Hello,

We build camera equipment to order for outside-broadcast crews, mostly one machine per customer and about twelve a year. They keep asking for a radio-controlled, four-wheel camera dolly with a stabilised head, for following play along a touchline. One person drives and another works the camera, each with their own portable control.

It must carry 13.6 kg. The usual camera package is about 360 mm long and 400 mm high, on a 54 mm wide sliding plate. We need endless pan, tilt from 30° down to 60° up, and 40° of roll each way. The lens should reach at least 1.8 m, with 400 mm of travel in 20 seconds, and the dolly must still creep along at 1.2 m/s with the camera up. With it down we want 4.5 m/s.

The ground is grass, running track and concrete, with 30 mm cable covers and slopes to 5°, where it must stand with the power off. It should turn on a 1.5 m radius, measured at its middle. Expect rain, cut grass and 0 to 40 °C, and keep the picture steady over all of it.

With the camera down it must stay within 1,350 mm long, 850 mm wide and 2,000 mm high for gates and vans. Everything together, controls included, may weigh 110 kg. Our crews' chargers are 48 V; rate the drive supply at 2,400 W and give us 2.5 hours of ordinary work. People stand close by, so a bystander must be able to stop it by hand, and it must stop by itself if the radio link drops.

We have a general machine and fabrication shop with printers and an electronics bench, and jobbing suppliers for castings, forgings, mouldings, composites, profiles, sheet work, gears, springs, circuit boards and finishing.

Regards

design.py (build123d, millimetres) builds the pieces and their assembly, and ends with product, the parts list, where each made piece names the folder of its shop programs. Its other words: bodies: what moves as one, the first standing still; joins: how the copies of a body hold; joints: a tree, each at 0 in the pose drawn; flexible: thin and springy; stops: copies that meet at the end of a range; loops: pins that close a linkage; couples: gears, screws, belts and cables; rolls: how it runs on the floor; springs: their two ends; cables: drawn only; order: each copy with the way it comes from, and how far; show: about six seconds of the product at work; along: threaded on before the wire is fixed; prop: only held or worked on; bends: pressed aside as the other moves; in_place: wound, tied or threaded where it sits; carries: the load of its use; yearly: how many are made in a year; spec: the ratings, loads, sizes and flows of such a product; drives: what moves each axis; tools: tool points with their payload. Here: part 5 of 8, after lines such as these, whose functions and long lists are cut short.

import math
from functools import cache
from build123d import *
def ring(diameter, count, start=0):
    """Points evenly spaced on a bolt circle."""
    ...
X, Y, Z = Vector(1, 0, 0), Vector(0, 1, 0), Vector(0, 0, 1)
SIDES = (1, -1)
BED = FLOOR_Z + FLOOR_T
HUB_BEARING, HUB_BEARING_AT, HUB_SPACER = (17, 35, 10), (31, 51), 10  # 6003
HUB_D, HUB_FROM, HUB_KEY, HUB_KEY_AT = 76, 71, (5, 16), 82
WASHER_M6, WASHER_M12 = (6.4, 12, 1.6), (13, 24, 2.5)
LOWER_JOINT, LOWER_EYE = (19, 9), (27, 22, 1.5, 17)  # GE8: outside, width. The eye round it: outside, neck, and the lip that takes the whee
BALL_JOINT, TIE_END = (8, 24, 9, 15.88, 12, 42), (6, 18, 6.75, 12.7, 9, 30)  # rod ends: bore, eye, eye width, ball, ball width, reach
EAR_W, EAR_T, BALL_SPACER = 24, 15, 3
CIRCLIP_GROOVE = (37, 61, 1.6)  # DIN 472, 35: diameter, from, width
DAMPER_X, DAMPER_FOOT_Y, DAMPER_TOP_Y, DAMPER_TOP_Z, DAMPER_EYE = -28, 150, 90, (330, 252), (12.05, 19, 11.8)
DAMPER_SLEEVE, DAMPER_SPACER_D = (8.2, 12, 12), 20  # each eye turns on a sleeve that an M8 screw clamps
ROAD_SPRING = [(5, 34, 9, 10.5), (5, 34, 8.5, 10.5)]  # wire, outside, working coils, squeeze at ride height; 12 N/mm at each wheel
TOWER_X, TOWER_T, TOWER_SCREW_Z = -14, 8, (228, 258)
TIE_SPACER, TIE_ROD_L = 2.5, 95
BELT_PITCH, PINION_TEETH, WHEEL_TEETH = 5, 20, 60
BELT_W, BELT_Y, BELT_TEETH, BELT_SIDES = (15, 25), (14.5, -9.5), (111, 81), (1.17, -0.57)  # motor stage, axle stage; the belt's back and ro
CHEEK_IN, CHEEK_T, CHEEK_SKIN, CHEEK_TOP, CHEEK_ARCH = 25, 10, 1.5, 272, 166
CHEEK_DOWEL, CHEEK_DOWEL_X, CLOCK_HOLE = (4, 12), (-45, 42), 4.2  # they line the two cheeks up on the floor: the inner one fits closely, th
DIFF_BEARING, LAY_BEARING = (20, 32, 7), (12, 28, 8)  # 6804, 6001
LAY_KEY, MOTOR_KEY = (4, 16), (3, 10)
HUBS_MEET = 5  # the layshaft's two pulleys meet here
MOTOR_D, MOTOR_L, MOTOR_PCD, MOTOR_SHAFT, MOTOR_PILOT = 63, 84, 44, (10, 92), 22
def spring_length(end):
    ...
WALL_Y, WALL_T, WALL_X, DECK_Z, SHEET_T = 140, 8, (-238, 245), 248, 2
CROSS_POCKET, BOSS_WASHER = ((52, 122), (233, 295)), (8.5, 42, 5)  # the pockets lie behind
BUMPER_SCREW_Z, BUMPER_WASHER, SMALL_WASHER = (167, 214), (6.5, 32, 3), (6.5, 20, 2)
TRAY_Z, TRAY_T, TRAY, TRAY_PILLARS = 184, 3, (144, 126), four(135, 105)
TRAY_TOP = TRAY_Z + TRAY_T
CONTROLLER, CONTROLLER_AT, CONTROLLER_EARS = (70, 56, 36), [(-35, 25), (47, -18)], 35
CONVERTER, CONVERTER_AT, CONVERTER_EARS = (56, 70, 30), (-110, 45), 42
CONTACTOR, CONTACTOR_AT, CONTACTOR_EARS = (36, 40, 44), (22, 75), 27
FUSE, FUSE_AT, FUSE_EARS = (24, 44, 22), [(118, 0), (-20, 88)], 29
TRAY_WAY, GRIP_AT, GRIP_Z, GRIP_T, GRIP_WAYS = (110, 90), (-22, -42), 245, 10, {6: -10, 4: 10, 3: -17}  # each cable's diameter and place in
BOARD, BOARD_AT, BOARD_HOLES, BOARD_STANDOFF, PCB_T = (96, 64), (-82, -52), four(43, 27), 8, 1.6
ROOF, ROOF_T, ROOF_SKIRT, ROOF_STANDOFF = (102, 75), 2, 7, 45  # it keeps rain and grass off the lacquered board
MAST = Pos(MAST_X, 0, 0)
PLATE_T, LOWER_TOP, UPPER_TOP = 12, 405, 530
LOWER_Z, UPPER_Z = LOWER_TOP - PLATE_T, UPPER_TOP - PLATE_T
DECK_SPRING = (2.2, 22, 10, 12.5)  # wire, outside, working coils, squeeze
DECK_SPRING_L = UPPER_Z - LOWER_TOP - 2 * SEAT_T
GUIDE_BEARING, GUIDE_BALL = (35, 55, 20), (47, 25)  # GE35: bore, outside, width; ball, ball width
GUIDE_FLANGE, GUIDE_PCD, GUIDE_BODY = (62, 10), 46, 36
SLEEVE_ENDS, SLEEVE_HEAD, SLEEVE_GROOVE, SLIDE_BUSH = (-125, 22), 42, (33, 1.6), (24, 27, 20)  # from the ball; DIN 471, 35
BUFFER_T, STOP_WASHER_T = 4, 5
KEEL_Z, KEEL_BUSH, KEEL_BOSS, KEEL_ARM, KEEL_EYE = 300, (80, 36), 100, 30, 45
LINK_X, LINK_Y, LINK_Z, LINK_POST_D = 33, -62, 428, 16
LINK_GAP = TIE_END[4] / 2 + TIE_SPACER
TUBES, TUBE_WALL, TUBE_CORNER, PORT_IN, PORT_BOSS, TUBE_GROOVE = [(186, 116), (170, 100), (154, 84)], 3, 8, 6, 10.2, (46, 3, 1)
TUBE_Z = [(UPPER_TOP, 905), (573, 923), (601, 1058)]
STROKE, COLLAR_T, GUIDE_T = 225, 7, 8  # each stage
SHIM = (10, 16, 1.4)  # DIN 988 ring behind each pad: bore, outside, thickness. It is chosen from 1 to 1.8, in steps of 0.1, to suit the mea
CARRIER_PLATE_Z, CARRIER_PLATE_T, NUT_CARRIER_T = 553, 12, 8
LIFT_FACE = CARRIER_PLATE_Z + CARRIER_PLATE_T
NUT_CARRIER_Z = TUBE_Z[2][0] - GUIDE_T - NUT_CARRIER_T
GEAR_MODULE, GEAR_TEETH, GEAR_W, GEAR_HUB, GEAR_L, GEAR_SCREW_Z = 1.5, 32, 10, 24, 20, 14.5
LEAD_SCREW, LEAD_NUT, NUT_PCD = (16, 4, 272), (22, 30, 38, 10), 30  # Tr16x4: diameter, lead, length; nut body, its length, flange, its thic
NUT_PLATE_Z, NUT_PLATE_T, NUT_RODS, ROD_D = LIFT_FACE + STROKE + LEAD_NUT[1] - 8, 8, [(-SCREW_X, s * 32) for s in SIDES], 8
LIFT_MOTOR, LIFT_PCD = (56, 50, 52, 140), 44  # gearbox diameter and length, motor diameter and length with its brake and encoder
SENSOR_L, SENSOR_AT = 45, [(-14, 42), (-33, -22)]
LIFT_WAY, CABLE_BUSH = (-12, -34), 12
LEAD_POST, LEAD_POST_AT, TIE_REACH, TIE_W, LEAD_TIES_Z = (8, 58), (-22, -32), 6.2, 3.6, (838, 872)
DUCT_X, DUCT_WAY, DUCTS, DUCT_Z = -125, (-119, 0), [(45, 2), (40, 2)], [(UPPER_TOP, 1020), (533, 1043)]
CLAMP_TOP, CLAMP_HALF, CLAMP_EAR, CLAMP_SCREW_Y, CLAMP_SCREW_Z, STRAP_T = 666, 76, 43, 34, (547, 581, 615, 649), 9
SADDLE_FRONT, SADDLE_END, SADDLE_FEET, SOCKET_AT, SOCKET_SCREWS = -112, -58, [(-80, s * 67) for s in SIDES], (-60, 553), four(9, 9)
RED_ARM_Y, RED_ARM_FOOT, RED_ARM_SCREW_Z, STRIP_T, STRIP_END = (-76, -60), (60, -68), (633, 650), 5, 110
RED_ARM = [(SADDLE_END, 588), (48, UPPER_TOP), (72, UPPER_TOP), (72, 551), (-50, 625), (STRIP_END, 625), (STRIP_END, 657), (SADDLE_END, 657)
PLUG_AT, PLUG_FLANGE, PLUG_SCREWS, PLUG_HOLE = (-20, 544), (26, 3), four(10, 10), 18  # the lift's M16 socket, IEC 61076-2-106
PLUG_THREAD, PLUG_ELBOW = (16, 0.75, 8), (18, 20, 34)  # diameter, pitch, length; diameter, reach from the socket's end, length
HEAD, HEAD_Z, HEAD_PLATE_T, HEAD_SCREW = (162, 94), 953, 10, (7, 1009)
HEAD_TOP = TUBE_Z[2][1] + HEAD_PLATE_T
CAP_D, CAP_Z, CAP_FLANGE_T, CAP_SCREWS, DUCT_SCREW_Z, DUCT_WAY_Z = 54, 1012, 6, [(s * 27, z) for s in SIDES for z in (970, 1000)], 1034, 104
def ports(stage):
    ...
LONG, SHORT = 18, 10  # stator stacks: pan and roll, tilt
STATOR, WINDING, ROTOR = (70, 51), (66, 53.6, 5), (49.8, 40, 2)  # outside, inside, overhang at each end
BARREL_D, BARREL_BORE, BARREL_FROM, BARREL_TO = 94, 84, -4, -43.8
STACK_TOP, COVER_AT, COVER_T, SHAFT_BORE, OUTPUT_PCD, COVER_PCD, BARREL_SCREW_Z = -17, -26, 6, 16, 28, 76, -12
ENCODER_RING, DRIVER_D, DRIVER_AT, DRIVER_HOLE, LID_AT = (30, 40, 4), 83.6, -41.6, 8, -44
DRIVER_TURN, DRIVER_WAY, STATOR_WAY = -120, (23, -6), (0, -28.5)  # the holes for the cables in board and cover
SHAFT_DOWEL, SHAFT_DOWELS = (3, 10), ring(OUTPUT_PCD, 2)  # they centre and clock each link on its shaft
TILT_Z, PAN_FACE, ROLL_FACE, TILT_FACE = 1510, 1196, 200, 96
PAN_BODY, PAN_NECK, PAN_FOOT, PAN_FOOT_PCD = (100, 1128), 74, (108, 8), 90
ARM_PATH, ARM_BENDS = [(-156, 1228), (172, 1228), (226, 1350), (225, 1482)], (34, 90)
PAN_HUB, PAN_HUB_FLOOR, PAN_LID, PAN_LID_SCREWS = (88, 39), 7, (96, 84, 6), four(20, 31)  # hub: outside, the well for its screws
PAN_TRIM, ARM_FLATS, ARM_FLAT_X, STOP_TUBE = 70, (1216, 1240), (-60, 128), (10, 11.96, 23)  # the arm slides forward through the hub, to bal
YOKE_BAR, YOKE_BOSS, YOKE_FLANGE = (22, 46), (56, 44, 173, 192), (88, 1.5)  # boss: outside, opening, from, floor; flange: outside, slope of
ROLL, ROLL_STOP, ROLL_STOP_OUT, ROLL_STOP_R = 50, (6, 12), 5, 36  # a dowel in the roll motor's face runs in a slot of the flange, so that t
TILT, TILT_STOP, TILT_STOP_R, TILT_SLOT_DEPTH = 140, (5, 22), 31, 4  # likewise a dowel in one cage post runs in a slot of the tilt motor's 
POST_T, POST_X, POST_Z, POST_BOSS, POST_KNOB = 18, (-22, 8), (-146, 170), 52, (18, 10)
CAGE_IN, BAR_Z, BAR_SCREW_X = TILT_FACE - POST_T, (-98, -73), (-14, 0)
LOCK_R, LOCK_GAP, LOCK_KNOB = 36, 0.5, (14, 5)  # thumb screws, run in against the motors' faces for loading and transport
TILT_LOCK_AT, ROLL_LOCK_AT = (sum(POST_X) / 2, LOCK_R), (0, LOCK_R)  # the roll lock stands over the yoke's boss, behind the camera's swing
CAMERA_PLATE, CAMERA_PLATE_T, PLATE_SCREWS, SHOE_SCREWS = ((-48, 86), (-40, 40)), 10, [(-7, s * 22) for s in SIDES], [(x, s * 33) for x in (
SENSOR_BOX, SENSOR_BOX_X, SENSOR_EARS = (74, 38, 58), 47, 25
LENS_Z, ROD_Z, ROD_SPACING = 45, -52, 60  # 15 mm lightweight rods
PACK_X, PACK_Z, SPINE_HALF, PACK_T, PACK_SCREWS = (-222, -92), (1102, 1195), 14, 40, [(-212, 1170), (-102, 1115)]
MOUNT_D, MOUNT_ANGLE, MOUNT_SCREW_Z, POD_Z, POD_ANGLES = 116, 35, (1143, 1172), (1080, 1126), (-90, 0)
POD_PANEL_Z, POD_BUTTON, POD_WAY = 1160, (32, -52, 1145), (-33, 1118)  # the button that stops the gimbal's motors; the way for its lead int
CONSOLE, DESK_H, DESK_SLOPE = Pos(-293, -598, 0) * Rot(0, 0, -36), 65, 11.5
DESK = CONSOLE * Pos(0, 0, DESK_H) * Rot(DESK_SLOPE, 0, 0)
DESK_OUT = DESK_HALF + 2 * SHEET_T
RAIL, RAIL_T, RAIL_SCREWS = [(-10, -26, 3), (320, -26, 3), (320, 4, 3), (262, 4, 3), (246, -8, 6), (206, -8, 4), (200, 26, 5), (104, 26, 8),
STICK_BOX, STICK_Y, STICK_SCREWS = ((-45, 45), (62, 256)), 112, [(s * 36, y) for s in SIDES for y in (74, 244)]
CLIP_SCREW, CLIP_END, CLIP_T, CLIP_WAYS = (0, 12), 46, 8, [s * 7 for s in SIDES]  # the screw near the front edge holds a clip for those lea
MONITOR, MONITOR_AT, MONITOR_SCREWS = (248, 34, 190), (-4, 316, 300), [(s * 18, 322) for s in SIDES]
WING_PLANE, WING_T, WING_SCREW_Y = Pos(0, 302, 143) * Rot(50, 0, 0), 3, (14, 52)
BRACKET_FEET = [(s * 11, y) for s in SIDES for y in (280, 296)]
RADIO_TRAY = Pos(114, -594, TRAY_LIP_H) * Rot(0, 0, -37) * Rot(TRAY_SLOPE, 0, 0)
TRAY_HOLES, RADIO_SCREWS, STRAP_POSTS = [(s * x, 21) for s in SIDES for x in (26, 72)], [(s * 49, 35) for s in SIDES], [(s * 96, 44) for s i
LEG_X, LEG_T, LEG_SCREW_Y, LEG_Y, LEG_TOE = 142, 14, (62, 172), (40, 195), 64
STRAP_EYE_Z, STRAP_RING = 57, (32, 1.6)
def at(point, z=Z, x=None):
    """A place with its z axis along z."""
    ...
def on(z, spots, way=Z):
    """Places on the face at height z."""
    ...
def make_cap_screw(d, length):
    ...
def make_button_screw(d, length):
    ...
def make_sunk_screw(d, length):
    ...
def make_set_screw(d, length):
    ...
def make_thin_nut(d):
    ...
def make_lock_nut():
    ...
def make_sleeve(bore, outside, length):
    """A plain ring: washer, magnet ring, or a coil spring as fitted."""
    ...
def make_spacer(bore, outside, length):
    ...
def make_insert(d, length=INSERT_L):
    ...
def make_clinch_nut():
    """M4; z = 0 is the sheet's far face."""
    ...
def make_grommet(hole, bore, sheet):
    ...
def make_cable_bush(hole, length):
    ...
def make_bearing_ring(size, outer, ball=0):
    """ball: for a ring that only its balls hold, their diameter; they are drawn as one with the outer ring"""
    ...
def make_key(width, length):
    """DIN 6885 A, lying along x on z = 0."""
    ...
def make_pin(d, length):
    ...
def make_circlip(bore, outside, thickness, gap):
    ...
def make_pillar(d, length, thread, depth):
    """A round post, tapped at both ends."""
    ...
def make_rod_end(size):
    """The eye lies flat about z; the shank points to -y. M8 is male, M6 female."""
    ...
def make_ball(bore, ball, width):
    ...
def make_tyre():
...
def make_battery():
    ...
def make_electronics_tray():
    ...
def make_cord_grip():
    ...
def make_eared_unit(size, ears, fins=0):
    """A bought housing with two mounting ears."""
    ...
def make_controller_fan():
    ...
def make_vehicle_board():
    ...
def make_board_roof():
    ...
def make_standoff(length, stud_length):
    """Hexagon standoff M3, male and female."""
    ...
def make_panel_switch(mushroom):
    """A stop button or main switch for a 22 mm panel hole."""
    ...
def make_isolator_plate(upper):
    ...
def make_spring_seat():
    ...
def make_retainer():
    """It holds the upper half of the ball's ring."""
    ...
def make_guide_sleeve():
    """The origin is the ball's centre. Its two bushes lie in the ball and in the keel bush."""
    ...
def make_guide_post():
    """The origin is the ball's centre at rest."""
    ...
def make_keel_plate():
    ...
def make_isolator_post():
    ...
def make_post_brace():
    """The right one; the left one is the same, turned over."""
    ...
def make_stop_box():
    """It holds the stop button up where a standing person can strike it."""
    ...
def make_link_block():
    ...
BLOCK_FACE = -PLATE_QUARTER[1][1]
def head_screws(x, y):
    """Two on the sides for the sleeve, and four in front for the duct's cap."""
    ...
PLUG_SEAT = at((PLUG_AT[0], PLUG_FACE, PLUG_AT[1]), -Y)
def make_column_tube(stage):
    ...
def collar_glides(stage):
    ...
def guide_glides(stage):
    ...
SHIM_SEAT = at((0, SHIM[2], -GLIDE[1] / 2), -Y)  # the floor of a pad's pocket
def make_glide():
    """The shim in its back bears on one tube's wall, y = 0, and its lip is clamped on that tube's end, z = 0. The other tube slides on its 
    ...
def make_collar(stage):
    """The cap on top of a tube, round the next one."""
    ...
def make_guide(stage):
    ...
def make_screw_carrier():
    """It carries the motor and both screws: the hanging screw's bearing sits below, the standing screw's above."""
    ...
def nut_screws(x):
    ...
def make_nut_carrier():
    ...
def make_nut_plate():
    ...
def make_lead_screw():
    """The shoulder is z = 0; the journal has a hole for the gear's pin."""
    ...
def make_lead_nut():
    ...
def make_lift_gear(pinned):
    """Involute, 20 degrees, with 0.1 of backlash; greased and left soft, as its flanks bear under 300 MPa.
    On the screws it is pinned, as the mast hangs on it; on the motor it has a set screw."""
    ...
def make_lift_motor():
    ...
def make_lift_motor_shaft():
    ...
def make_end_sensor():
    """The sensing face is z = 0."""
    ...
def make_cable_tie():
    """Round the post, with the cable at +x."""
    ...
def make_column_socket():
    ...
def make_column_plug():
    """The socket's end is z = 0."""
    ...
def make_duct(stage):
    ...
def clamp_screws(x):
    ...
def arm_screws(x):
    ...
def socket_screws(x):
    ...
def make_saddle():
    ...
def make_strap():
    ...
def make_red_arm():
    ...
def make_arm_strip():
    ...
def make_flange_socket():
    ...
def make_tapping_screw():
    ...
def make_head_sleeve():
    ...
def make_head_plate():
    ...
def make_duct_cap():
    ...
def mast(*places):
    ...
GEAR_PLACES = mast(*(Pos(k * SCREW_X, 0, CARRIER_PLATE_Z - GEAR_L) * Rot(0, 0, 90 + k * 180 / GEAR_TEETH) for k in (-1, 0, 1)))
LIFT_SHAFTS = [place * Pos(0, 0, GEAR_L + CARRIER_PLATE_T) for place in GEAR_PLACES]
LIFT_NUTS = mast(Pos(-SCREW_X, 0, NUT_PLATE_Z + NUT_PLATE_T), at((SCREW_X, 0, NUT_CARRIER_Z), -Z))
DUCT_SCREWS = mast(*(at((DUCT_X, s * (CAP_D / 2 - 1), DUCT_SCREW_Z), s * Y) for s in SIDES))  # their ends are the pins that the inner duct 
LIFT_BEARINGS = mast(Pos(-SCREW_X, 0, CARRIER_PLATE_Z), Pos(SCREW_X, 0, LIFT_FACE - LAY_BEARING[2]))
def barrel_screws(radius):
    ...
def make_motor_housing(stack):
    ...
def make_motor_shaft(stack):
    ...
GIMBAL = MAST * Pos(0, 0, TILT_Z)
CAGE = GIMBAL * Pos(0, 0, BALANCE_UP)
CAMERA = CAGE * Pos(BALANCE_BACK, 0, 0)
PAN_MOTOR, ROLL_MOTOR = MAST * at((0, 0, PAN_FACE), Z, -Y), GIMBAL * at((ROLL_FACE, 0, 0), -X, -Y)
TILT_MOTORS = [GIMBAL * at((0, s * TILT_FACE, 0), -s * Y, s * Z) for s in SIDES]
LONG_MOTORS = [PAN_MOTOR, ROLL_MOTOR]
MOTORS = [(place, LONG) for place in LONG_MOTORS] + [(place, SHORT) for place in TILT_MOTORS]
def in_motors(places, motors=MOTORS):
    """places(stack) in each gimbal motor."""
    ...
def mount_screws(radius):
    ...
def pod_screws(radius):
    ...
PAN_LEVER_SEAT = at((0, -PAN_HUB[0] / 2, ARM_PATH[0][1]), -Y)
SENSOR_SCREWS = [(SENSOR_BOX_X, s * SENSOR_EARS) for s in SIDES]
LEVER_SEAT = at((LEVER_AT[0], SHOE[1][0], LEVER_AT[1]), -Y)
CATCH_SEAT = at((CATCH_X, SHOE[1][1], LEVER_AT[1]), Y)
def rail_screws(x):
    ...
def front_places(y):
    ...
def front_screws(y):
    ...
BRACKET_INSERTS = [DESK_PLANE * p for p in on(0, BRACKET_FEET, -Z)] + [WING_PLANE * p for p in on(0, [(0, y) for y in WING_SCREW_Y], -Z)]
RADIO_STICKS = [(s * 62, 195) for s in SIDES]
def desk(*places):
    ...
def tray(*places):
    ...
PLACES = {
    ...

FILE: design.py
    "Collar screw": mast(*(p for k in (0, 1) for p in on(TUBE_Z[k][1] + COLLAR_T, ports(k)))),
    "Collar glide": mast(*(Pos(0, 0, TUBE_Z[k][1]) * p for k in (0, 1) for p in collar_glides(k))),
    "Collar shim": mast(*(Pos(0, 0, TUBE_Z[k][1]) * p * SHIM_SEAT for k in (0, 1) for p in collar_glides(k))),
    "Middle guide": mast(Pos(0, 0, LIFT_FACE)),
    "Inner guide": mast(Pos(0, 0, TUBE_Z[2][0] - GUIDE_T)),
    "Guide glide": mast(*(Pos(0, 0, TUBE_Z[k][0]) * p for k in (1, 2) for p in guide_glides(k))),
    "Guide shim": mast(*(Pos(0, 0, TUBE_Z[k][0]) * p * SHIM_SEAT for k in (1, 2) for p in guide_glides(k))),
    "Screw carrier": mast(Pos(0, 0, CARRIER_PLATE_Z)),
    "Nut carrier": mast(Pos(0, 0, NUT_CARRIER_Z)),
    "Tube foot screw": mast(*on(UPPER_Z, ports(0), -Z)),
    "Stage screw": mast(*on(CARRIER_PLATE_Z, ports(1), -Z), *on(NUT_CARRIER_Z, ports(2), -Z)),
    "Lift motor": mast(Pos(0, 0, LIFT_FACE)),
    "Lift motor shaft": LIFT_SHAFTS[1:2],
    "Lift motor screw": mast(*on(CARRIER_PLATE_Z, ring(LIFT_PCD, 4, 45), -Z)),
    "Screw gear": GEAR_PLACES[::2],
    "Gear pin": [place * at((0, 0, GEAR_SCREW_Z), X) for place in GEAR_PLACES[::2]],
    "Motor gear": GEAR_PLACES[1:2],
    "Gear set screw": [GEAR_PLACES[1] * at((11, 0, GEAR_SCREW_Z), X)],
    "Hanging screw": LIFT_SHAFTS[:1],
    "Standing screw": LIFT_SHAFTS[2:],
    "Fixed nut": LIFT_NUTS[:1],
    "Rising nut": LIFT_NUTS[1:],
    "Lift nut screw": [nut * p for nut in LIFT_NUTS for p in on(LEAD_NUT[3], nut_screws(0))],
    "Lift bearing outer": LIFT_BEARINGS,
    "Lift bearing inner": LIFT_BEARINGS,
    "Nut rod": mast(*on(UPPER_TOP, NUT_RODS)),
    "Nut plate": mast(Pos(0, 0, NUT_PLATE_Z)),
    "Rod foot screw": mast(*on(UPPER_Z, NUT_RODS, -Z)),
    "Rod head screw": mast(*on(NUT_PLATE_Z + NUT_PLATE_T, NUT_RODS)),
    "End sensor": mast(at((*SENSOR_AT[0], CARRIER_PLATE_Z - 1)), at((*SENSOR_AT[1], LIFT_FACE + STROKE + 1), -Z)),
    "Sensor nut": mast(at((*SENSOR_AT[0], UPPER_Z), -Z), at((*SENSOR_AT[1], NUT_PLATE_Z), -Z)),
    "Lead post": mast(Pos(*LEAD_POST_AT, NUT_PLATE_Z + NUT_PLATE_T)),
    "Lead post screw": mast(at((*LEAD_POST_AT, NUT_PLATE_Z), -Z)),
    "Cable tie": mast(*(Pos(*LEAD_POST_AT, z) for z in LEAD_TIES_Z)),
    "Column socket": mast(PLUG_SEAT),
    "Column socket screw": mast(*(PLUG_SEAT * p for p in on(PLUG_FLANGE[1], PLUG_SCREWS))),
    "Column plug": mast(PLUG_SEAT * Pos(0, 0, PLUG_FLANGE[1] + PLUG_THREAD[2])),
    "Outer duct": mast(Pos(DUCT_X, 0, DUCT_Z[0][0])),
    "Inner duct": mast(Pos(DUCT_X, 0, DUCT_Z[1][0])),
    "Clamp saddle": [MAST],
    "Clamp strap": [MAST],
    "Red arm": [MAST],
    "Arm strip": mast(Pos(0, 0, RED_ARM[-1][1])),
    "Clamp insert": mast(*on(UPPER_TOP, [*SADDLE_FEET, RED_ARM_FOOT], -Z)),
    "Clamp screw": mast(*clamp_screws(DUCT_X - 1 - STRAP_T)),
    "Clamp foot screw": mast(*on(UPPER_Z, [*SADDLE_FEET, RED_ARM_FOOT], -Z)),
    "Red arm insert": mast(*arm_screws(SADDLE_END)),
    "Red arm screw": mast(*arm_screws(SADDLE_FRONT + 30)),
    "Service socket": mast(at((SADDLE_FRONT, *SOCKET_AT), -X)),
    "Socket screw": mast(*socket_screws(SADDLE_FRONT - 3)),
    "Head sleeve": [MAST],
    "Tube nut": mast(*(p * Rot(180, 0, 0) for p in head_screws(*(v / 2 - TUBE_WALL for v in TUBES[2])))),
    "Sleeve screw": mast(*head_screws(0, HEAD[1] / 2)[:2]),
    "Head plate": mast(Pos(0, 0, TUBE_Z[2][1])),
    "Head plate screw": mast(*on(HEAD_TOP, ports(2))),
    "Duct cap": [MAST],
    "Duct cap screw": mast(*head_screws(HEAD[0] / 2 + CAP_FLANGE_T, 0)[2:]),
    "Duct insert": DUCT_SCREWS,
    "Duct screw": DUCT_SCREWS,
    "Long motor housing": LONG_MOTORS,
    "Short motor housing": TILT_MOTORS,
    "Long motor shaft": LONG_MOTORS,
    "Short motor shaft": TILT_MOTORS,
    "Long stator": [motor * Pos(0, 0, STACK_TOP) for motor in LONG_MOTORS],
    "Short stator": [motor * Pos(0, 0, STACK_TOP) for motor in TILT_MOTORS],
    "Long rotor": [motor * at((0, 0, STACK_TOP + ROTOR[2]), -Z) for motor in LONG_MOTORS],
    "Short rotor": [motor * at((0, 0, STACK_TOP + ROTOR[2]), -Z) for motor in TILT_MOTORS],
    "Front bearing outer": in_motors(lambda stack: [at((0, 0, -4), -Z)]),
    "Front bearing inner": in_motors(lambda stack: [at((0, 0, -4), -Z)]),
    "Wave washer": in_motors(lambda stack: [Pos(0, 0, -4)]),
    "Shaft dowel": in_motors(lambda stack: on(4 - SHAFT_DOWEL[1] / 2, SHAFT_DOWELS)),
    "Rear bearing outer": in_motors(lambda stack: [at((0, 0, COVER_AT + 3 - stack), -Z)]),
    "Rear bearing inner": in_motors(lambda stack: [at((0, 0, COVER_AT + 3 - stack), -Z)]),
    "Motor cover": in_motors(lambda stack: [Pos(0, 0, COVER_AT - stack) * Rot(0, 0, DRIVER_TURN)]),
    "Encoder ring": in_motors(lambda stack: [at((0, 0, COVER_AT - COVER_T - 1 - stack), -Z)]),
    "Driver standoff": in_motors(lambda stack: on(COVER_AT - COVER_T - stack, ring(COVER_PCD, 3, 90), -Z)),
    "Driver board": in_motors(lambda stack: [Pos(0, 0, DRIVER_AT - stack) * Rot(0, 0, DRIVER_TURN)]),
    "Pan board screw": in_motors(lambda stack: on(DRIVER_AT - stack, ring(COVER_PCD, 3, 90), -Z), MOTORS[:1]),
    "Motor lid": in_motors(lambda stack: [Pos(0, 0, LID_AT - stack)], MOTORS[1:]),

    "Motor lid screw": in_motors(lambda stack: on(LID_AT - 2.5 - stack, ring(COVER_PCD, 3, 90), -Z), MOTORS[1:]),
    "Barrel screw": in_motors(lambda stack: barrel_screws(BARREL_D / 2), MOTORS[1:]),
    "Pan body screw": [PAN_MOTOR * p for p in barrel_screws(PAN_BODY[0] / 2)],
    "Slip ring": [PAN_MOTOR * Pos(0, 0, DRIVER_AT - LONG + 5.6)],
    "Slip ring core": [PAN_MOTOR * Pos(0, 0, DRIVER_AT - LONG + 5.6)],
    "Board grommet": [PAN_MOTOR * Pos(0, 0, DRIVER_AT - LONG + PCB_T)],
    "Cover bush": in_motors(lambda stack: [Rot(0, 0, DRIVER_TURN) * at((*STATOR_WAY, COVER_AT - COVER_T - stack), -Z)]),
    "Link bush": [GIMBAL * at((YOKE_BOSS[3], 0, 0), -X), *(motor * Pos(0, 0, POST_T) for motor in TILT_MOTORS)],
    "Pan body": [MAST],
    "Pan foot screw": mast(*on(TUBE_Z[2][1], ring(PAN_FOOT_PCD, 4, 45), -Z)),
    "Pack mount": [MAST],
    "Mount screw": mast(*mount_screws(MOUNT_D / 2), *pod_screws(46)),
    "Pack insert": mast(*(at((x, s * SPINE_HALF, z), s * Y) for s in SIDES for x, z in PACK_SCREWS)),
    "Right gimbal battery": [MAST],
    "Left gimbal battery": [MAST],
    "Pack screw": mast(*(at((x, s * (SPINE_HALF + PACK_T - 5), z), s * Y) for s in SIDES for x, z in PACK_SCREWS)),
    "Connector pod": [MAST],
    "Pod button": mast(at(POD_BUTTON, -Y)),
    "Pan arm": [MAST],
    "Pan hub": [MAST],
    "Stop tube": mast(Pos(0, 0, PAN_FACE)),
    "Pan arm screw": mast(*on(PAN_FACE + PAN_HUB_FLOOR, ring(OUTPUT_PCD, 4, 45))),
    "Pan lid": mast(Pos(0, 0, ARM_FLATS[1])),
    "Pan lid screw": mast(*on(ARM_FLATS[1] + PAN_LID[2], PAN_LID_SCREWS)),
    "Pan lever": mast(PAN_LEVER_SEAT),
    "Arm plug": mast(at((ARM_PATH[0][0], 0, ARM_PATH[0][1]), -X, Z)),
    "Gimbal yoke": [GIMBAL],
    "Yoke screw": [GIMBAL * at((YOKE_BOSS[3], *p), -X) for p in ring(OUTPUT_PCD, 4, 45)],
    "Yoke plug": [GIMBAL * at((YOKE_BOSS[2], 0, 0), -X)],
    "Cage post": [GIMBAL * at((0, s * (CAGE_IN + POST_T / 2), 0), -Y) for s in SIDES],
    "Cage post screw": [motor * p for motor in TILT_MOTORS for p in on(POST_T, ring(OUTPUT_PCD, 4, 45))],
    "Post knob": [GIMBAL * at((sum(POST_X) / 2, s * (CAGE_IN + POST_T / 2), POST_Z[0]), -Z) for s in SIDES],
    "Cage bar": [CAGE],
    "Cage bar screw": [CAGE * at((x, s * TILT_FACE, sum(BAR_Z) / 2), s * Y) for s in SIDES for x in BAR_SCREW_X],
    "Camera plate": [CAGE * Pos(0, 0, BAR_Z[1])],
    "Camera plate screw": [CAGE * p for p in on(BAR_Z[0] - WASHER_M6[2], PLATE_SCREWS, -Z)],
    "Plate washer": [CAGE * p for p in on(BAR_Z[0], PLATE_SCREWS, -Z)],
    "Inertial sensor": [CAGE * at((SENSOR_BOX_X, 0, BAR_Z[1]), -Z)],
    "Sensor screw": [CAGE * p for p in on(BAR_Z[1] - 3, SENSOR_SCREWS, -Z)],
    "Camera shoe": [CAGE],
    "Shoe screw": [CAGE * p for p in on(BAR_Z[1], SHOE_SCREWS, -Z)],
    "Clamp lever": [CAGE * LEVER_SEAT],
    "Camera catch": [CAGE * CATCH_SEAT],
    "Catch pin": [CAGE * CATCH_SEAT],
    "Tilt lock": [GIMBAL * at((TILT_LOCK_AT[0], LOCK_GAP - TILT_FACE - 1, TILT_LOCK_AT[1]), Y)],
    "Roll lock": [GIMBAL * at((ROLL_FACE + 1 - LOCK_GAP, *ROLL_LOCK_AT), -X)],
    "Roll stop": [ROLL_MOTOR * Pos(0, -ROLL_STOP_R, ROLL_STOP_OUT - 1 - ROLL_STOP[1] / 2)],
    "Tilt stop": [TILT_MOTORS[0] * Pos(-TILT_STOP_R, 0, POST_T - TILT_STOP[1] / 2)],
    "Camera body": [CAMERA],
    "Lens": [CAMERA * at((-91, 0, LENS_Z), -X)],
    "Camera top": [CAMERA],
    "Camera battery": [CAMERA],
    "Camera rod": [CAMERA * at((-95, s * ROD_SPACING / 2, ROD_Z), -X) for s in SIDES],
    "Lens drive": [CAMERA],
    "Video link": [CAMERA],
    "Console body": [DESK],
    "Console rail": desk(*(at((s * (DESK_OUT + RAIL_T / 2), 0, 0), X, Y) for s in SIDES)),
    "Rail screw": desk(*rail_screws(DESK_OUT + RAIL_T)),
    "Rail nut": desk(*(p * Rot(180, 0, 0) for p in rail_screws(DESK_OUT - SHEET_T))),
    "Joystick": [DESK],
    "Console screw": desk(*on(-SHEET_T, STICK_SCREWS + BRACKET_FEET, -Z), *(p * Rot(180, 0, 0) for p in front_screws(-SHEET_T))),
    "Rocker": desk(*front_places(-2 * SHEET_T)[:2]),
    "Rocker bush": desk(*(p * Rot(180, 0, 0) for p in front_places(-SHEET_T)[:2])),
    "Lead clip": desk(Pos(0, 0, -SHEET_T)),
    "Lead clip screw": desk(Pos(CLIP_SCREW)),
    "Left rocker guard": desk(front_places(-2 * SHEET_T)[0]),
    "Right rocker guard": desk(front_places(-2 * SHEET_T)[1]),
    "Strap eye": desk(front_places(-2 * SHEET_T)[2]),
    "Monitor bracket": [CONSOLE],
    "Bracket insert": [CONSOLE * p for p in BRACKET_INSERTS],
    "Wing": [CONSOLE * WING_PLANE],
    "Wing screw": [CONSOLE * p * Pos(0, 0, WING_T) for p in BRACKET_INSERTS[len(BRACKET_FEET):]],
    "Monitor": [CONSOLE * Pos(MONITOR_AT)],
    "Monitor screen": [CONSOLE * Pos(MONITOR_AT) * at((0, 2 - MONITOR[1], 106), -Y)],
    "Monitor screw": [CONSOLE * at((x, MONITOR_AT[1] + 10, z), Y) for x, z in MONITOR_SCREWS],
    "Radio tray": [RADIO_TRAY],
    "Tray leg": tray(*(Pos(s * LEG_X, 0, 0) for s in SIDES)),
    "Leg insert": tray(*on(-SHEET_T, [(s * LEG_X, y) for s in SIDES for y in LEG_SCREW_Y])),
    "Radio tray screw": tray(*on(0, [(s * LEG_X, y) for s in SIDES for y in LEG_SCREW_Y] + RADIO_SCREWS), *on(-SHEET_T, STRAP_POSTS, -Z)),
    "Strap post": tray(*on(0, STRAP_POSTS)),
    "Strap ring": tray(*(Pos(*post, STRAP_EYE_Z) * Pos(0, 0.9 - STRAP_RING[0] / 2, 0) for post in STRAP_POSTS)),
    "Radio": [RADIO_TRAY],
    "Radio screen": tray(Pos(0, 92, 11)),
    "Stick ring": tray(*on(12, RADIO_STICKS)),
}

if __name__ == "__main__":
    assembly = Compound(children=[
        *[place * make_cheek(True) for place in PLACES["Motor cheek"]],  # Motor cheek
        *[place * make_cheek(False) for place in PLACES["Brake cheek"]],  # Brake cheek
        *[place * make_differential() for place in PLACES["Differential case"]],  # Differential case
        *[place * make_differential_output() for place in PLACES["Differential output"]],  # Differential output
        *[place * make_bearing_ring(DIFF_BEARING, True) for place in PLACES["Differential bearing outer"]],  # Differential bearing outer
        *[place * make_bearing_ring(DIFF_BEARING, False) for place in PLACES["Differential bearing inner"]],  # Differential bearing inner
        *[place * make_layshaft() for place in PLACES["Layshaft"]],  # Layshaft
        *[place * make_bearing_ring(LAY_BEARING, True) for place in PLACES["Layshaft bearing outer"]],  # Layshaft bearing outer
        *[place * make_bearing_ring(LAY_BEARING, False) for place in PLACES["Layshaft bearing inner"]],  # Layshaft bearing inner
        *[place * make_key(*LAY_KEY) for place in PLACES["Layshaft key"]],  # Layshaft key
        *[place * make_pulley(WHEEL_TEETH, 0, LAY_BEARING[0], 16.5, (HUBS_MEET - BELT_Y[0], CHEEK_IN - BELT_Y[0])) for place in PLACES["Large pulley"]],  # Large pulley
        *[place * make_pulley(PINION_TEETH, 1, LAY_BEARING[0], 16.5, (-CHEEK_IN - BELT_Y[1], HUBS_MEET - BELT_Y[1])) for place in PLACES["Small pulley"]],  # Small pulley
        *[place * make_pulley(PINION_TEETH, 0, MOTOR_SHAFT[0], 23, (-18, 9.25)) for place in PLACES["Motor pulley"]],  # Motor pulley
        *[place * make_set_screw(4, 6) for place in PLACES["Pulley set screw"]],  # Pulley set screw
        *[place * make_belt(0) for place in PLACES["Motor belt"]],  # Motor belt
        *[place * make_belt(1) for place in PLACES["Axle belt"]],  # Axle belt
        *[place * make_idler_axle(0) for place in PLACES["Motor idler axle"]],  # Motor idler axle
        *[place * make_idler_roller(0) for place in PLACES["Motor idler"]],  # Motor idler
        *[place * make_idler_axle(1) for place in PLACES["Axle idler axle"]],  # Axle idler axle
        *[place * make_idler_roller(1) for place in PLACES["Axle idler"]],  # Axle idler
        *[place * make_button_screw(8, 20) for place in PLACES["Idler screw"]],  # Idler screw
        *[place * make_motor_stator() for place in PLACES["Drive motor stator"]],  # Drive motor stator
        *[place * make_motor_rotor() for place in PLACES["Drive motor rotor"]],  # Drive motor rotor
        *[place * make_key(*MOTOR_KEY) for place in PLACES["Motor key"]],  # Motor key
        *[place * make_sunk_screw(4, 16) for place in PLACES["Motor screw"]],  # Motor screw
        *[place * make_brake_body() for place in PLACES["Brake body"]],  # Brake body
        *[place * make_brake_rotor() for place in PLACES["Brake rotor"]],  # Brake rotor
        *[place * make_cap_screw(4, 50) for place in PLACES["Brake screw"]],  # Brake screw
        *[place * make_shroud(True) for place in PLACES["Motor shroud"]],  # Motor shroud
        *[place * make_shroud(False) for place in PLACES["Brake shroud"]],  # Brake shroud
        *[place * make_button_screw(4, 12) for place in PLACES["Shroud screw"]],  # Shroud screw
        *[place * make_servo() for place in PLACES["Steering servo"]],  # Steering servo
        *[place * make_servo_output() for place in PLACES["Servo output"]],  # Servo output
        *[place * make_horn() for place in PLACES["Steering horn"]],  # Steering horn
        *[place * make_cap_screw(5, 16) for place in PLACES["Horn screw"]],  # Horn screw
        *[place * make_pivot_plate() for place in PLACES["Pivot plate"]],  # Pivot plate
        *[place * make_cap_screw(5, 25) for place in PLACES["Pivot plate screw"]],  # Pivot plate screw
        *[place * make_lower_wishbone() for place in PLACES["Lower wishbone"]],  # Lower wishbone
        *[place * make_upper_wishbone() for place in PLACES["Upper wishbone"]],  # Upper wishbone
        *[place * make_bush() for place in PLACES["Wishbone bush"]],  # Wishbone bush
        *[place * make_pivot_pin() for place in PLACES["Pivot pin"]],  # Pivot pin
        *[place * make_circlip(7, 14, 0.9, 5.8) for place in PLACES["Pivot clip"]],  # Pivot clip
        *[place * make_rod_end(BALL_JOINT) for place in PLACES["Ball joint eye"]],  # Ball joint eye
        *[place * make_ball(BALL_JOINT[0], *BALL_JOINT[3:5]) for place in PLACES["Ball joint ball"]],  # Ball joint ball
        *[place * make_thin_nut(8) for place in PLACES["Ball joint nut"]],  # Ball joint nut
        *[place * make_ball_race(*LOWER_JOINT, BALL_JOINT[3]) for place in PLACES["Lower joint ring"]],  # Lower joint ring
        *[place * make_ball(BALL_JOINT[0], *BALL_JOINT[3:5]) for place in PLACES["Lower joint ball"]],  # Lower joint ball
        *[place * make_spacer(8.2, 11, BALL_SPACER) for place in PLACES["Ball joint spacer"]],  # Ball joint spacer
        *[place * make_cap_screw(8, 30) for place in PLACES["Kingpin bolt"]],  # Kingpin bolt
        *[place * make_upright() for place in PLACES["Upright"]],  # Upright
        *[place * make_steering_arm() for place in PLACES["Steering arm"]],  # Steering arm
        *[place * make_cap_screw(5, 20) for place in PLACES["Steering arm screw"]],  # Steering arm screw
        *[place * make_bearing_ring(HUB_BEARING, True) for place in PLACES["Wheel bearing outer"]],  # Wheel bearing outer
        *[place * make_bearing_ring(HUB_BEARING, False) for place in PLACES["Wheel bearing inner"]],  # Wheel bearing inner
        *[place * make_spacer(17.1, 22, HUB_SPACER) for place in PLACES["Inner bearing spacer"]],  # Inner bearing spacer
        *[place * make_spacer(30, 34.9, HUB_SPACER) for place in PLACES["Outer bearing spacer"]],  # Outer bearing spacer
        *[place * make_circlip(31, CIRCLIP_GROOVE[0], 1.5, 6) for place in PLACES["Bearing circlip"]],  # Bearing circlip
        *[place * make_stub_axle() for place in PLACES["Stub axle"]],  # Stub axle
        *[place * make_key(*HUB_KEY) for place in PLACES["Hub key"]],  # Hub key
        *[place * make_hub() for place in PLACES["Hub"]],  # Hub
        *[place * make_sleeve(*WASHER_M12) for place in PLACES["Hub washer"]],  # Hub washer
        *[place * make_lock_nut() for place in PLACES["Hub nut"]],  # Hub nut
        *[place * make_rim() for place in PLACES["Rim"]],  # Rim
        *[place * make_tyre() for place in PLACES["Tyre"]],  # Tyre
        *[place * make_valve() for place in PLACES["Tyre valve"]],  # Tyre valve
        *[place * make_cap_screw(8, 20) for place in PLACES["Wheel screw"]],  # Wheel screw
        *[place * make_half_shaft() for place in PLACES["Half-shaft"]],  # Half-shaft
        *[place * make_cross() for place in PLACES["Shaft cross"]],  # Shaft cross
        *[place * make_yoke() for place in PLACES["Shaft yoke"]],  # Shaft yoke
        *[place * make_pin(4, 24) for place in PLACES["Yoke pin"]],  # Yoke pin
        *[place * make_tie_rod() for place in PLACES["Tie rod"]],  # Tie rod
        *[place * make_rod_end(TIE_END) for place in PLACES["Tie rod eye"]],  # Tie rod eye
        *[place * make_ball(TIE_END[0], *TIE_END[3:5]) for place in PLACES["Tie rod ball"]],  # Tie rod ball
        *[place * make_thin_nut(6) for place in PLACES["Tie rod nut"]],  # Tie rod nut
        *[place * make_spacer(6.2, 9, TIE_SPACER) for place in PLACES["Tie rod spacer"]],  # Tie rod spacer
        *[place * make_cap_screw(6, 20) for place in PLACES["Tie rod bolt"]],  # Tie rod bolt
        *[place * make_tower(0) for place in PLACES["Front tower"]],  # Front tower
        *[place * make_tower(1) for place in PLACES["Rear tower"]],  # Rear tower
        *[place * make_cap_screw(5, 20) for place in PLACES["Tower screw"]],  # Tower screw
        *[place * make_damper_body(0) for place in PLACES["Front damper"]],  # Front damper
        *[place * make_damper_rod(0) for place in PLACES["Front damper rod"]],  # Front damper rod
        *[place * make_sleeve(ROAD_SPRING[0][1] - 2 * ROAD_SPRING[0][0], ROAD_SPRING[0][1], spring_length(0)) for place in PLACES["Front spring"]],  # Front spring
        *[place * make_damper_body(1) for place in PLACES["Rear damper"]],  # Rear damper
        *[place * make_damper_rod(1) for place in PLACES["Rear damper rod"]],  # Rear damper rod
        *[place * make_sleeve(ROAD_SPRING[1][1] - 2 * ROAD_SPRING[1][0], ROAD_SPRING[1][1], spring_length(1)) for place in PLACES["Rear spring"]],  # Rear spring
        *[place * make_spring_cup() for place in PLACES["Spring cup"]],  # Spring cup
        *[place * make_spacer(DAMPER_SLEEVE[0], DAMPER_SPACER_D, TOWER_X - DAMPER_X - DAMPER_SLEEVE[2] / 2) for place in PLACES["Damper spacer"]],  # Damper spacer
        *[place * make_spacer(*DAMPER_SLEEVE) for place in PLACES["Damper sleeve"]],  # Damper sleeve
        *[place * make_button_screw(8, 35) for place in PLACES["Damper top screw"]],  # Damper top screw
        *[place * make_thin_nut(8) for place in PLACES["Damper nut"]],  # Damper nut
        *[place * make_button_screw(8, 25) for place in PLACES["Damper foot screw"]],  # Damper foot screw
        *[place * make_floor() for place in PLACES["Floor"]],  # Floor
        *[place * make_sunk_screw(5, 16) for place in PLACES["Cheek screw"]],  # Cheek screw
        *[place * make_pin(*CHEEK_DOWEL) for place in PLACES["Cheek dowel"]],  # Cheek dowel
        *[place * make_sunk_screw(5, 16) for place in PLACES["Servo screw"]],  # Servo screw
        *[place * make_side_wall(1) for place in PLACES["Right wall"]],  # Right wall
        *[place * make_side_wall(-1) for place in PLACES["Left wall"]],  # Left wall
        *[place * make_button_screw(4, 16) for place in PLACES["Wall screw"]],  # Wall screw
        *[place * make_hood() for place in PLACES["Hood"]],  # Hood
        *[place * make_hood_back() for place in PLACES["Hood back"]],  # Hood back
        *[place * make_grommet(10, 4, SHEET_T) for place in PLACES["Hood grommet"]],  # Hood grommet
        *[place * make_button_screw(4, 12) for place in PLACES["Hood screw"]],  # Hood screw
        *[place * make_front_deck() for place in PLACES["Front deck"]],  # Front deck
        *[place * make_rear_deck() for place in PLACES["Rear deck"]],  # Rear deck
        *[place * make_button_screw(4, 10) for place in PLACES["Deck screw"]],  # Deck screw
        *[place * make_nose_panel(1) for place in PLACES["Right nose panel"]],  # Right nose panel
        *[place * make_nose_panel(-1) for place in PLACES["Left nose panel"]],  # Left nose panel
        *[place * make_button_screw(5, 10) for place in PLACES["Panel screw"]],  # Panel screw
        *[place * make_belt_guard() for place in PLACES["Belt guard"]],  # Belt guard
        *[place * make_nose_guard() for place in PLACES["Nose guard"]],  # Nose guard
        *[place * make_under_guard() for place in PLACES["Under guard"]],  # Under guard
        *[place * make_button_screw(4, 10) for place in PLACES["Under guard screw"]],  # Under guard screw
        *[place * make_button_screw(4, 10) for place in PLACES["Guard screw"]],  # Guard screw
        *[place * make_side_member() for place in PLACES["Side member"]],  # Side member
        *[place * make_button_screw(6, 12) for place in PLACES["Member screw"]],  # Member screw
        *[place * make_cross_member() for place in PLACES["Cross member"]],  # Cross member
        *[place * make_dished_washer(*BOSS_WASHER) for place in PLACES["Boss washer"]],  # Boss washer
        *[place * make_cap_screw(8, 25) for place in PLACES["Boss screw"]],  # Boss screw
        *[place * make_button_screw(5, 16) for place in PLACES["Cross member screw"]],  # Cross member screw
        *[place * make_charge_socket() for place in PLACES["Charge socket"]],  # Charge socket
        *[place * make_button_screw(4, 20) for place in PLACES["Charge socket screw"]],  # Charge socket screw
        *[place * make_bumper_bracket() for place in PLACES["Bumper bracket"]],  # Bumper bracket
        *[place * make_cap_screw(6, 20) for place in PLACES["Bracket screw"]],  # Bracket screw
        *[place * make_carrier(0) for place in PLACES["Front carrier"]],  # Front carrier
        *[place * make_carrier(1) for place in PLACES["Rear carrier"]],  # Rear carrier
        *[place * make_bumper(0) for place in PLACES["Front bumper"]],  # Front bumper
        *[place * make_bumper(1) for place in PLACES["Rear bumper"]],  # Rear bumper
        *[place * make_dished_washer(*BUMPER_WASHER) for place in PLACES["Large washer"]],  # Large washer
        *[place * make_dished_washer(*SMALL_WASHER) for place in PLACES["Small washer"]],  # Small washer
        *[place * make_button_screw(6, 35) for place in PLACES["Bumper screw"]],  # Bumper screw
        *[place * make_button_screw(6, 20) for place in PLACES["Carrier screw"]],  # Carrier screw
        *[place * make_aerial_box() for place in PLACES["Aerial box"]],  # Aerial box
        *[place * make_button_screw(4, 12) for place in PLACES["Aerial box screw"]],  # Aerial box screw
        *[place * make_insert(4) for place in PLACES["Gusset insert"]],  # Gusset insert
        *[place * make_button_screw(4, 16) for place in PLACES["Gusset screw"]],  # Gusset screw
        *[place * make_aerial_lid() for place in PLACES["Aerial lid"]],  # Aerial lid
        *[place * make_insert(3) for place in PLACES["Aerial lid insert"]],  # Aerial lid insert
        *[place * make_button_screw(3, 10) for place in PLACES["Aerial lid screw"]],  # Aerial lid screw
        *[place * make_aerial() for place in PLACES["Aerial"]],  # Aerial
        *[place * make_receiver() for place in PLACES["Receiver"]],  # Receiver
        *[place * make_battery() for place in PLACES["Battery"]],  # Battery
        *[place * make_battery_hatch() for place in PLACES["Battery hatch"]],  # Battery hatch
        *[place * make_button_screw(5, 12) for place in PLACES["Battery screw"]],  # Battery screw
        *[place * make_button_screw(5, 8) for place in PLACES["Hatch screw"]],  # Hatch screw
        *[place * make_pillar(12, TRAY_Z - BED, 5, 14) for place in PLACES["Tray pillar"]],  # Tray pillar
        *[place * make_sunk_screw(5, 16) for place in PLACES["Pillar foot screw"]],  # Pillar foot screw
        *[place * make_electronics_tray() for place in PLACES["Electronics tray"]],  # Electronics tray
        *[place * make_button_screw(5, 12) for place in PLACES["Tray screw"]],  # Tray screw
        *[place * make_clinch_nut() for place in PLACES["Tray nut"]],  # Tray nut
        *[place * make_grommet(25, 19, TRAY_T) for place in PLACES["Tray grommet"]],  # Tray grommet
        *[place * make_pillar(12, GRIP_Z - TRAY_TOP, 5, 14) for place in PLACES["Grip pillar"]],  # Grip pillar
        *[place * make_button_screw(5, 12) for place in PLACES["Grip pillar screw"]],  # Grip pillar screw
        *[place * make_cord_grip() for place in PLACES["Cord grip"]],  # Cord grip
        *[place * make_button_screw(5, 20) for place in PLACES["Cord grip screw"]],  # Cord grip screw
        *[place * make_eared_unit(CONTROLLER, CONTROLLER_EARS, 7) for place in PLACES["Motor controller"]],  # Motor controller
        *[place * make_controller_fan() for place in PLACES["Controller fan"]],  # Controller fan
        *[place * make_eared_unit(CONVERTER, CONVERTER_EARS, 6) for place in PLACES["Converter"]],  # Converter
        *[place * make_eared_unit(CONTACTOR, CONTACTOR_EARS) for place in PLACES["Contactor"]],  # Contactor
        *[place * make_eared_unit(FUSE, FUSE_EARS) for place in PLACES["Main fuse"]],  # Main fuse
        *[place * make_eared_unit(FUSE, FUSE_EARS) for place in PLACES["Converter fuse"]],  # Converter fuse
        *[place * make_button_screw(4, 8) for place in PLACES["Unit screw"]],  # Unit screw
        *[place * make_standoff(BOARD_STANDOFF, 5) for place in PLACES["Board standoff"]],  # Board standoff
        *[place * make_vehicle_board() for place in PLACES["Vehicle board"]],  # Vehicle board
        *[place * make_standoff(ROOF_STANDOFF, 5) for place in PLACES["Roof standoff"]],  # Roof standoff
        *[place * make_board_roof() for place in PLACES["Board roof"]],  # Board roof
        *[place * make_button_screw(3, 6) for place in PLACES["Board screw"]],  # Board screw
        *[place * make_panel_switch(True) for place in PLACES["Stop button"]],  # Stop button
        *[place * make_panel_switch(False) for place in PLACES["Main switch"]],  # Main switch
        *[place * make_sleeve(22, 29, 6) for place in PLACES["Switch ring"]],  # Switch ring
        *[place * make_isolator_post() for place in PLACES["Isolator post"]],  # Isolator post
        *[place * make_sunk_screw(6, 20) for place in PLACES["Post foot screw"]],  # Post foot screw
        *[place * make_sunk_screw(6, 25) for place in PLACES["Post head screw"]],  # Post head screw
        *[place * make_isolator_plate(False) for place in PLACES["Lower plate"]],  # Lower plate
        *[place * make_isolator_plate(True) for place in PLACES["Upper plate"]],  # Upper plate
        *[place * make_spring_seat() for place in PLACES["Spring seat"]],  # Spring seat
        *[place * make_button_screw(5, 20) for place in PLACES["Lower seat screw"]],  # Lower seat screw
        *[place * make_sunk_screw(5, 20) for place in PLACES["Upper seat screw"]],  # Upper seat screw
        *[place * make_sleeve(DECK_SPRING[1] - 2 * DECK_SPRING[0], DECK_SPRING[1], DECK_SPRING_L) for place in PLACES["Isolator spring"]],  # Isolator spring
        *[place * make_set_screw(4, 5) for place in PLACES["Rope screw"]],  # Rope screw
        *[place * make_ball_race(*GUIDE_BEARING[1:], GUIDE_BALL[0]) for place in PLACES["Guide ring"]],  # Guide ring
        *[place * make_ball(GUIDE_BEARING[0], *GUIDE_BALL) for place in PLACES["Guide ball"]],  # Guide ball
        *[place * make_guide_post() for place in PLACES["Guide post"]],  # Guide post
        *[place * make_cap_screw(5, 20) for place in PLACES["Guide post screw"]],  # Guide post screw
        *[place * make_retainer() for place in PLACES["Retainer"]],  # Retainer
        *[place * make_cap_screw(4, 20) for place in PLACES["Retainer screw"]],  # Retainer screw

        *[place * make_guide_sleeve() for place in PLACES["Guide sleeve"]],  # Guide sleeve
        *[place * make_circlip(SLEEVE_GROOVE[0], 40, 1.5, 6) for place in PLACES["Sleeve circlip"]],  # Sleeve circlip
        *[place * make_sleeve(SLIDE_BUSH[0] + 0.02, *SLIDE_BUSH[1:]) for place in PLACES["Slide bush"]],  # Slide bush
        *[place * make_sleeve(SLIDE_BUSH[0], GUIDE_BODY, BUFFER_T) for place in PLACES["Heave buffer"]],  # Heave buffer
        *[place * make_spacer(8.5, GUIDE_BODY, STOP_WASHER_T) for place in PLACES["Stop washer"]],  # Stop washer
        *[place * make_button_screw(8, 20) for place in PLACES["Stop washer screw"]],  # Stop washer screw
        *[place * make_keel_plate() for place in PLACES["Keel plate"]],  # Keel plate
        *[place * make_sleeve(GUIDE_BEARING[0], *KEEL_BUSH) for place in PLACES["Keel bush"]],  # Keel bush
        *[place * make_set_screw(6, 10) for place in PLACES["Keel screw"]],  # Keel screw
        *[place * make_post_brace() for place in PLACES["Post brace"]],  # Post brace
        *[place * make_button_screw(5, 16) for place in PLACES["Brace screw"]],  # Brace screw
        *[place * make_stop_box() for place in PLACES["Stop box"]],  # Stop box
        *[place * make_insert(4) for place in PLACES["Stop box insert"]],  # Stop box insert
        *[place * make_cap_screw(4, 20) for place in PLACES["Stop box screw"]],  # Stop box screw
        *[place * make_cable_bush(CABLE_BUSH, PLATE_T) for place in PLACES["Stop cable bush"]],  # Stop cable bush
        *[place * make_cable_bush(CABLE_BUSH, PLATE_T) for place in PLACES["Service cable bush"]],  # Service cable bush
        *[place * make_cable_bush(CABLE_BUSH, PLATE_T) for place in PLACES["Lift cable bush"]],  # Lift cable bush
        *[place * make_cable_bush(CABLE_BUSH, TUBE_WALL) for place in PLACES["Head cable bush"]],  # Head cable bush
        *[place * make_link_block() for place in PLACES["Link block"]],  # Link block
        *[place * make_button_screw(5, 22) for place in PLACES["Link block screw"]],  # Link block screw
        *[place * make_pillar(LINK_POST_D, LINK_Y - LINK_GAP - BLOCK_FACE, 6, 19) for place in PLACES["Link pillar"]],  # Link pillar
        *[place * make_button_screw(6, 30) for place in PLACES["Link pillar screw"]],  # Link pillar screw
        *[place * make_pillar(LINK_POST_D, UPPER_Z - LINK_Z - LINK_GAP, 6, 19) for place in PLACES["Link hanger"]],  # Link hanger
        *[place * make_sunk_screw(6, 25) for place in PLACES["Link hanger screw"]],  # Link hanger screw
        *[place * make_tie_rod() for place in PLACES["Link"]],  # Link
        *[place * make_rod_end(TIE_END) for place in PLACES["Link eye"]],  # Link eye
        *[place * make_ball(TIE_END[0], *TIE_END[3:5]) for place in PLACES["Link ball"]],  # Link ball
        *[place * make_thin_nut(6) for place in PLACES["Link nut"]],  # Link nut
        *[place * make_spacer(6.2, 9, TIE_SPACER) for place in PLACES["Link spacer"]],  # Link spacer
        *[place * make_cap_screw(6, 20) for place in PLACES["Link bolt"]],  # Link bolt
        *[place * make_column_tube(0) for place in PLACES["Outer tube"]],  # Outer tube
        *[place * make_column_tube(1) for place in PLACES["Middle tube"]],  # Middle tube
        *[place * make_column_tube(2) for place in PLACES["Inner tube"]],  # Inner tube
        *[place * make_collar(0) for place in PLACES["Outer collar"]],  # Outer collar
        *[place * make_collar(1) for place in PLACES["Middle collar"]],  # Middle collar
        *[place * make_button_screw(5, 20) for place in PLACES["Collar screw"]],  # Collar screw
        *[place * make_glide() for place in PLACES["Collar glide"]],  # Collar glide
        *[place * make_sleeve(*SHIM) for place in PLACES["Collar shim"]],  # Collar shim
        *[place * make_guide(1) for place in PLACES["Middle guide"]],  # Middle guide
        *[place * make_guide(2) for place in PLACES["Inner guide"]],  # Inner guide
        *[place * make_glide() for place in PLACES["Guide glide"]],  # Guide glide
        *[place * make_sleeve(*SHIM) for place in PLACES["Guide shim"]],  # Guide shim
        *[place * make_screw_carrier() for place in PLACES["Screw carrier"]],  # Screw carrier
        *[place * make_nut_carrier() for place in PLACES["Nut carrier"]],  # Nut carrier
        *[place * make_cap_screw(5, 30) for place in PLACES["Tube foot screw"]],  # Tube foot screw
        *[place * make_cap_screw(5, 35) for place in PLACES["Stage screw"]],  # Stage screw
        *[place * make_lift_motor() for place in PLACES["Lift motor"]],  # Lift motor
        *[place * make_lift_motor_shaft() for place in PLACES["Lift motor shaft"]],  # Lift motor shaft
        *[place * make_sunk_screw(5, 20) for place in PLACES["Lift motor screw"]],  # Lift motor screw
        *[place * make_lift_gear(True) for place in PLACES["Screw gear"]],  # Screw gear
        *[place * make_pin(4, 24) for place in PLACES["Gear pin"]],  # Gear pin
        *[place * make_lift_gear(False) for place in PLACES["Motor gear"]],  # Motor gear
        *[place * make_set_screw(5, 6) for place in PLACES["Gear set screw"]],  # Gear set screw
        *[place * make_lead_screw() for place in PLACES["Hanging screw"]],  # Hanging screw
        *[place * make_lead_nut() for place in PLACES["Fixed nut"]],  # Fixed nut
        *[place * make_lead_screw() for place in PLACES["Standing screw"]],  # Standing screw
        *[place * make_lead_nut() for place in PLACES["Rising nut"]],  # Rising nut
        *[place * make_cap_screw(4, 16) for place in PLACES["Lift nut screw"]],  # Lift nut screw
        *[place * make_bearing_ring(LAY_BEARING, True) for place in PLACES["Lift bearing outer"]],  # Lift bearing outer
        *[place * make_bearing_ring(LAY_BEARING, False) for place in PLACES["Lift bearing inner"]],  # Lift bearing inner
        *[place * make_pillar(ROD_D, NUT_PLATE_Z - UPPER_TOP, 5, 16) for place in PLACES["Nut rod"]],  # Nut rod
        *[place * make_nut_plate() for place in PLACES["Nut plate"]],  # Nut plate
        *[place * make_cap_screw(5, 25) for place in PLACES["Rod foot screw"]],  # Rod foot screw
        *[place * make_cap_screw(5, 20) for place in PLACES["Rod head screw"]],  # Rod head screw
        *[place * make_end_sensor() for place in PLACES["End sensor"]],  # End sensor
        *[place * make_thin_nut(8) for place in PLACES["Sensor nut"]],  # Sensor nut
        *[place * make_pillar(*LEAD_POST, 4, 12) for place in PLACES["Lead post"]],  # Lead post
        *[place * make_cap_screw(4, 16) for place in PLACES["Lead post screw"]],  # Lead post screw
        *[place * make_cable_tie() for place in PLACES["Cable tie"]],  # Cable tie
        *[place * make_column_socket() for place in PLACES["Column socket"]],  # Column socket
        *[place * make_button_screw(3, 6) for place in PLACES["Column socket screw"]],  # Column socket screw
        *[place * make_column_plug() for place in PLACES["Column plug"]],  # Column plug
        *[place * make_duct(0) for place in PLACES["Outer duct"]],  # Outer duct
        *[place * make_duct(1) for place in PLACES["Inner duct"]],  # Inner duct
        *[place * make_saddle() for place in PLACES["Clamp saddle"]],  # Clamp saddle
        *[place * make_strap() for place in PLACES["Clamp strap"]],  # Clamp strap
        *[place * make_red_arm() for place in PLACES["Red arm"]],  # Red arm
        *[place * make_arm_strip() for place in PLACES["Arm strip"]],  # Arm strip
        *[place * make_insert(5) for place in PLACES["Clamp insert"]],  # Clamp insert
        *[place * make_cap_screw(5, 30) for place in PLACES["Clamp screw"]],  # Clamp screw
        *[place * make_button_screw(5, 20) for place in PLACES["Clamp foot screw"]],  # Clamp foot screw
        *[place * make_insert(4) for place in PLACES["Red arm insert"]],  # Red arm insert
        *[place * make_cap_screw(4, 35) for place in PLACES["Red arm screw"]],  # Red arm screw
        *[place * make_flange_socket() for place in PLACES["Service socket"]],  # Service socket
        *[place * make_tapping_screw() for place in PLACES["Socket screw"]],  # Socket screw
        *[place * make_head_sleeve() for place in PLACES["Head sleeve"]],  # Head sleeve
        *[place * make_clinch_nut() for place in PLACES["Tube nut"]],  # Tube nut
        *[place * make_button_screw(4, 10) for place in PLACES["Sleeve screw"]],  # Sleeve screw
        *[place * make_head_plate() for place in PLACES["Head plate"]],  # Head plate
        *[place * make_sunk_screw(5, 30) for place in PLACES["Head plate screw"]],  # Head plate screw
        *[place * make_duct_cap() for place in PLACES["Duct cap"]],  # Duct cap
        *[place * make_button_screw(4, 16) for place in PLACES["Duct cap screw"]],  # Duct cap screw
        *[place * make_insert(4, 5) for place in PLACES["Duct insert"]],  # Duct insert
        *[place * make_button_screw(4, 10) for place in PLACES["Duct screw"]],  # Duct screw
        *[place * make_motor_housing(LONG) for place in PLACES["Long motor housing"]],  # Long motor housing
        *[place * make_motor_housing(SHORT) for place in PLACES["Short motor housing"]],  # Short motor housing
        *[place * make_motor_shaft(LONG) for place in PLACES["Long motor shaft"]],  # Long motor shaft
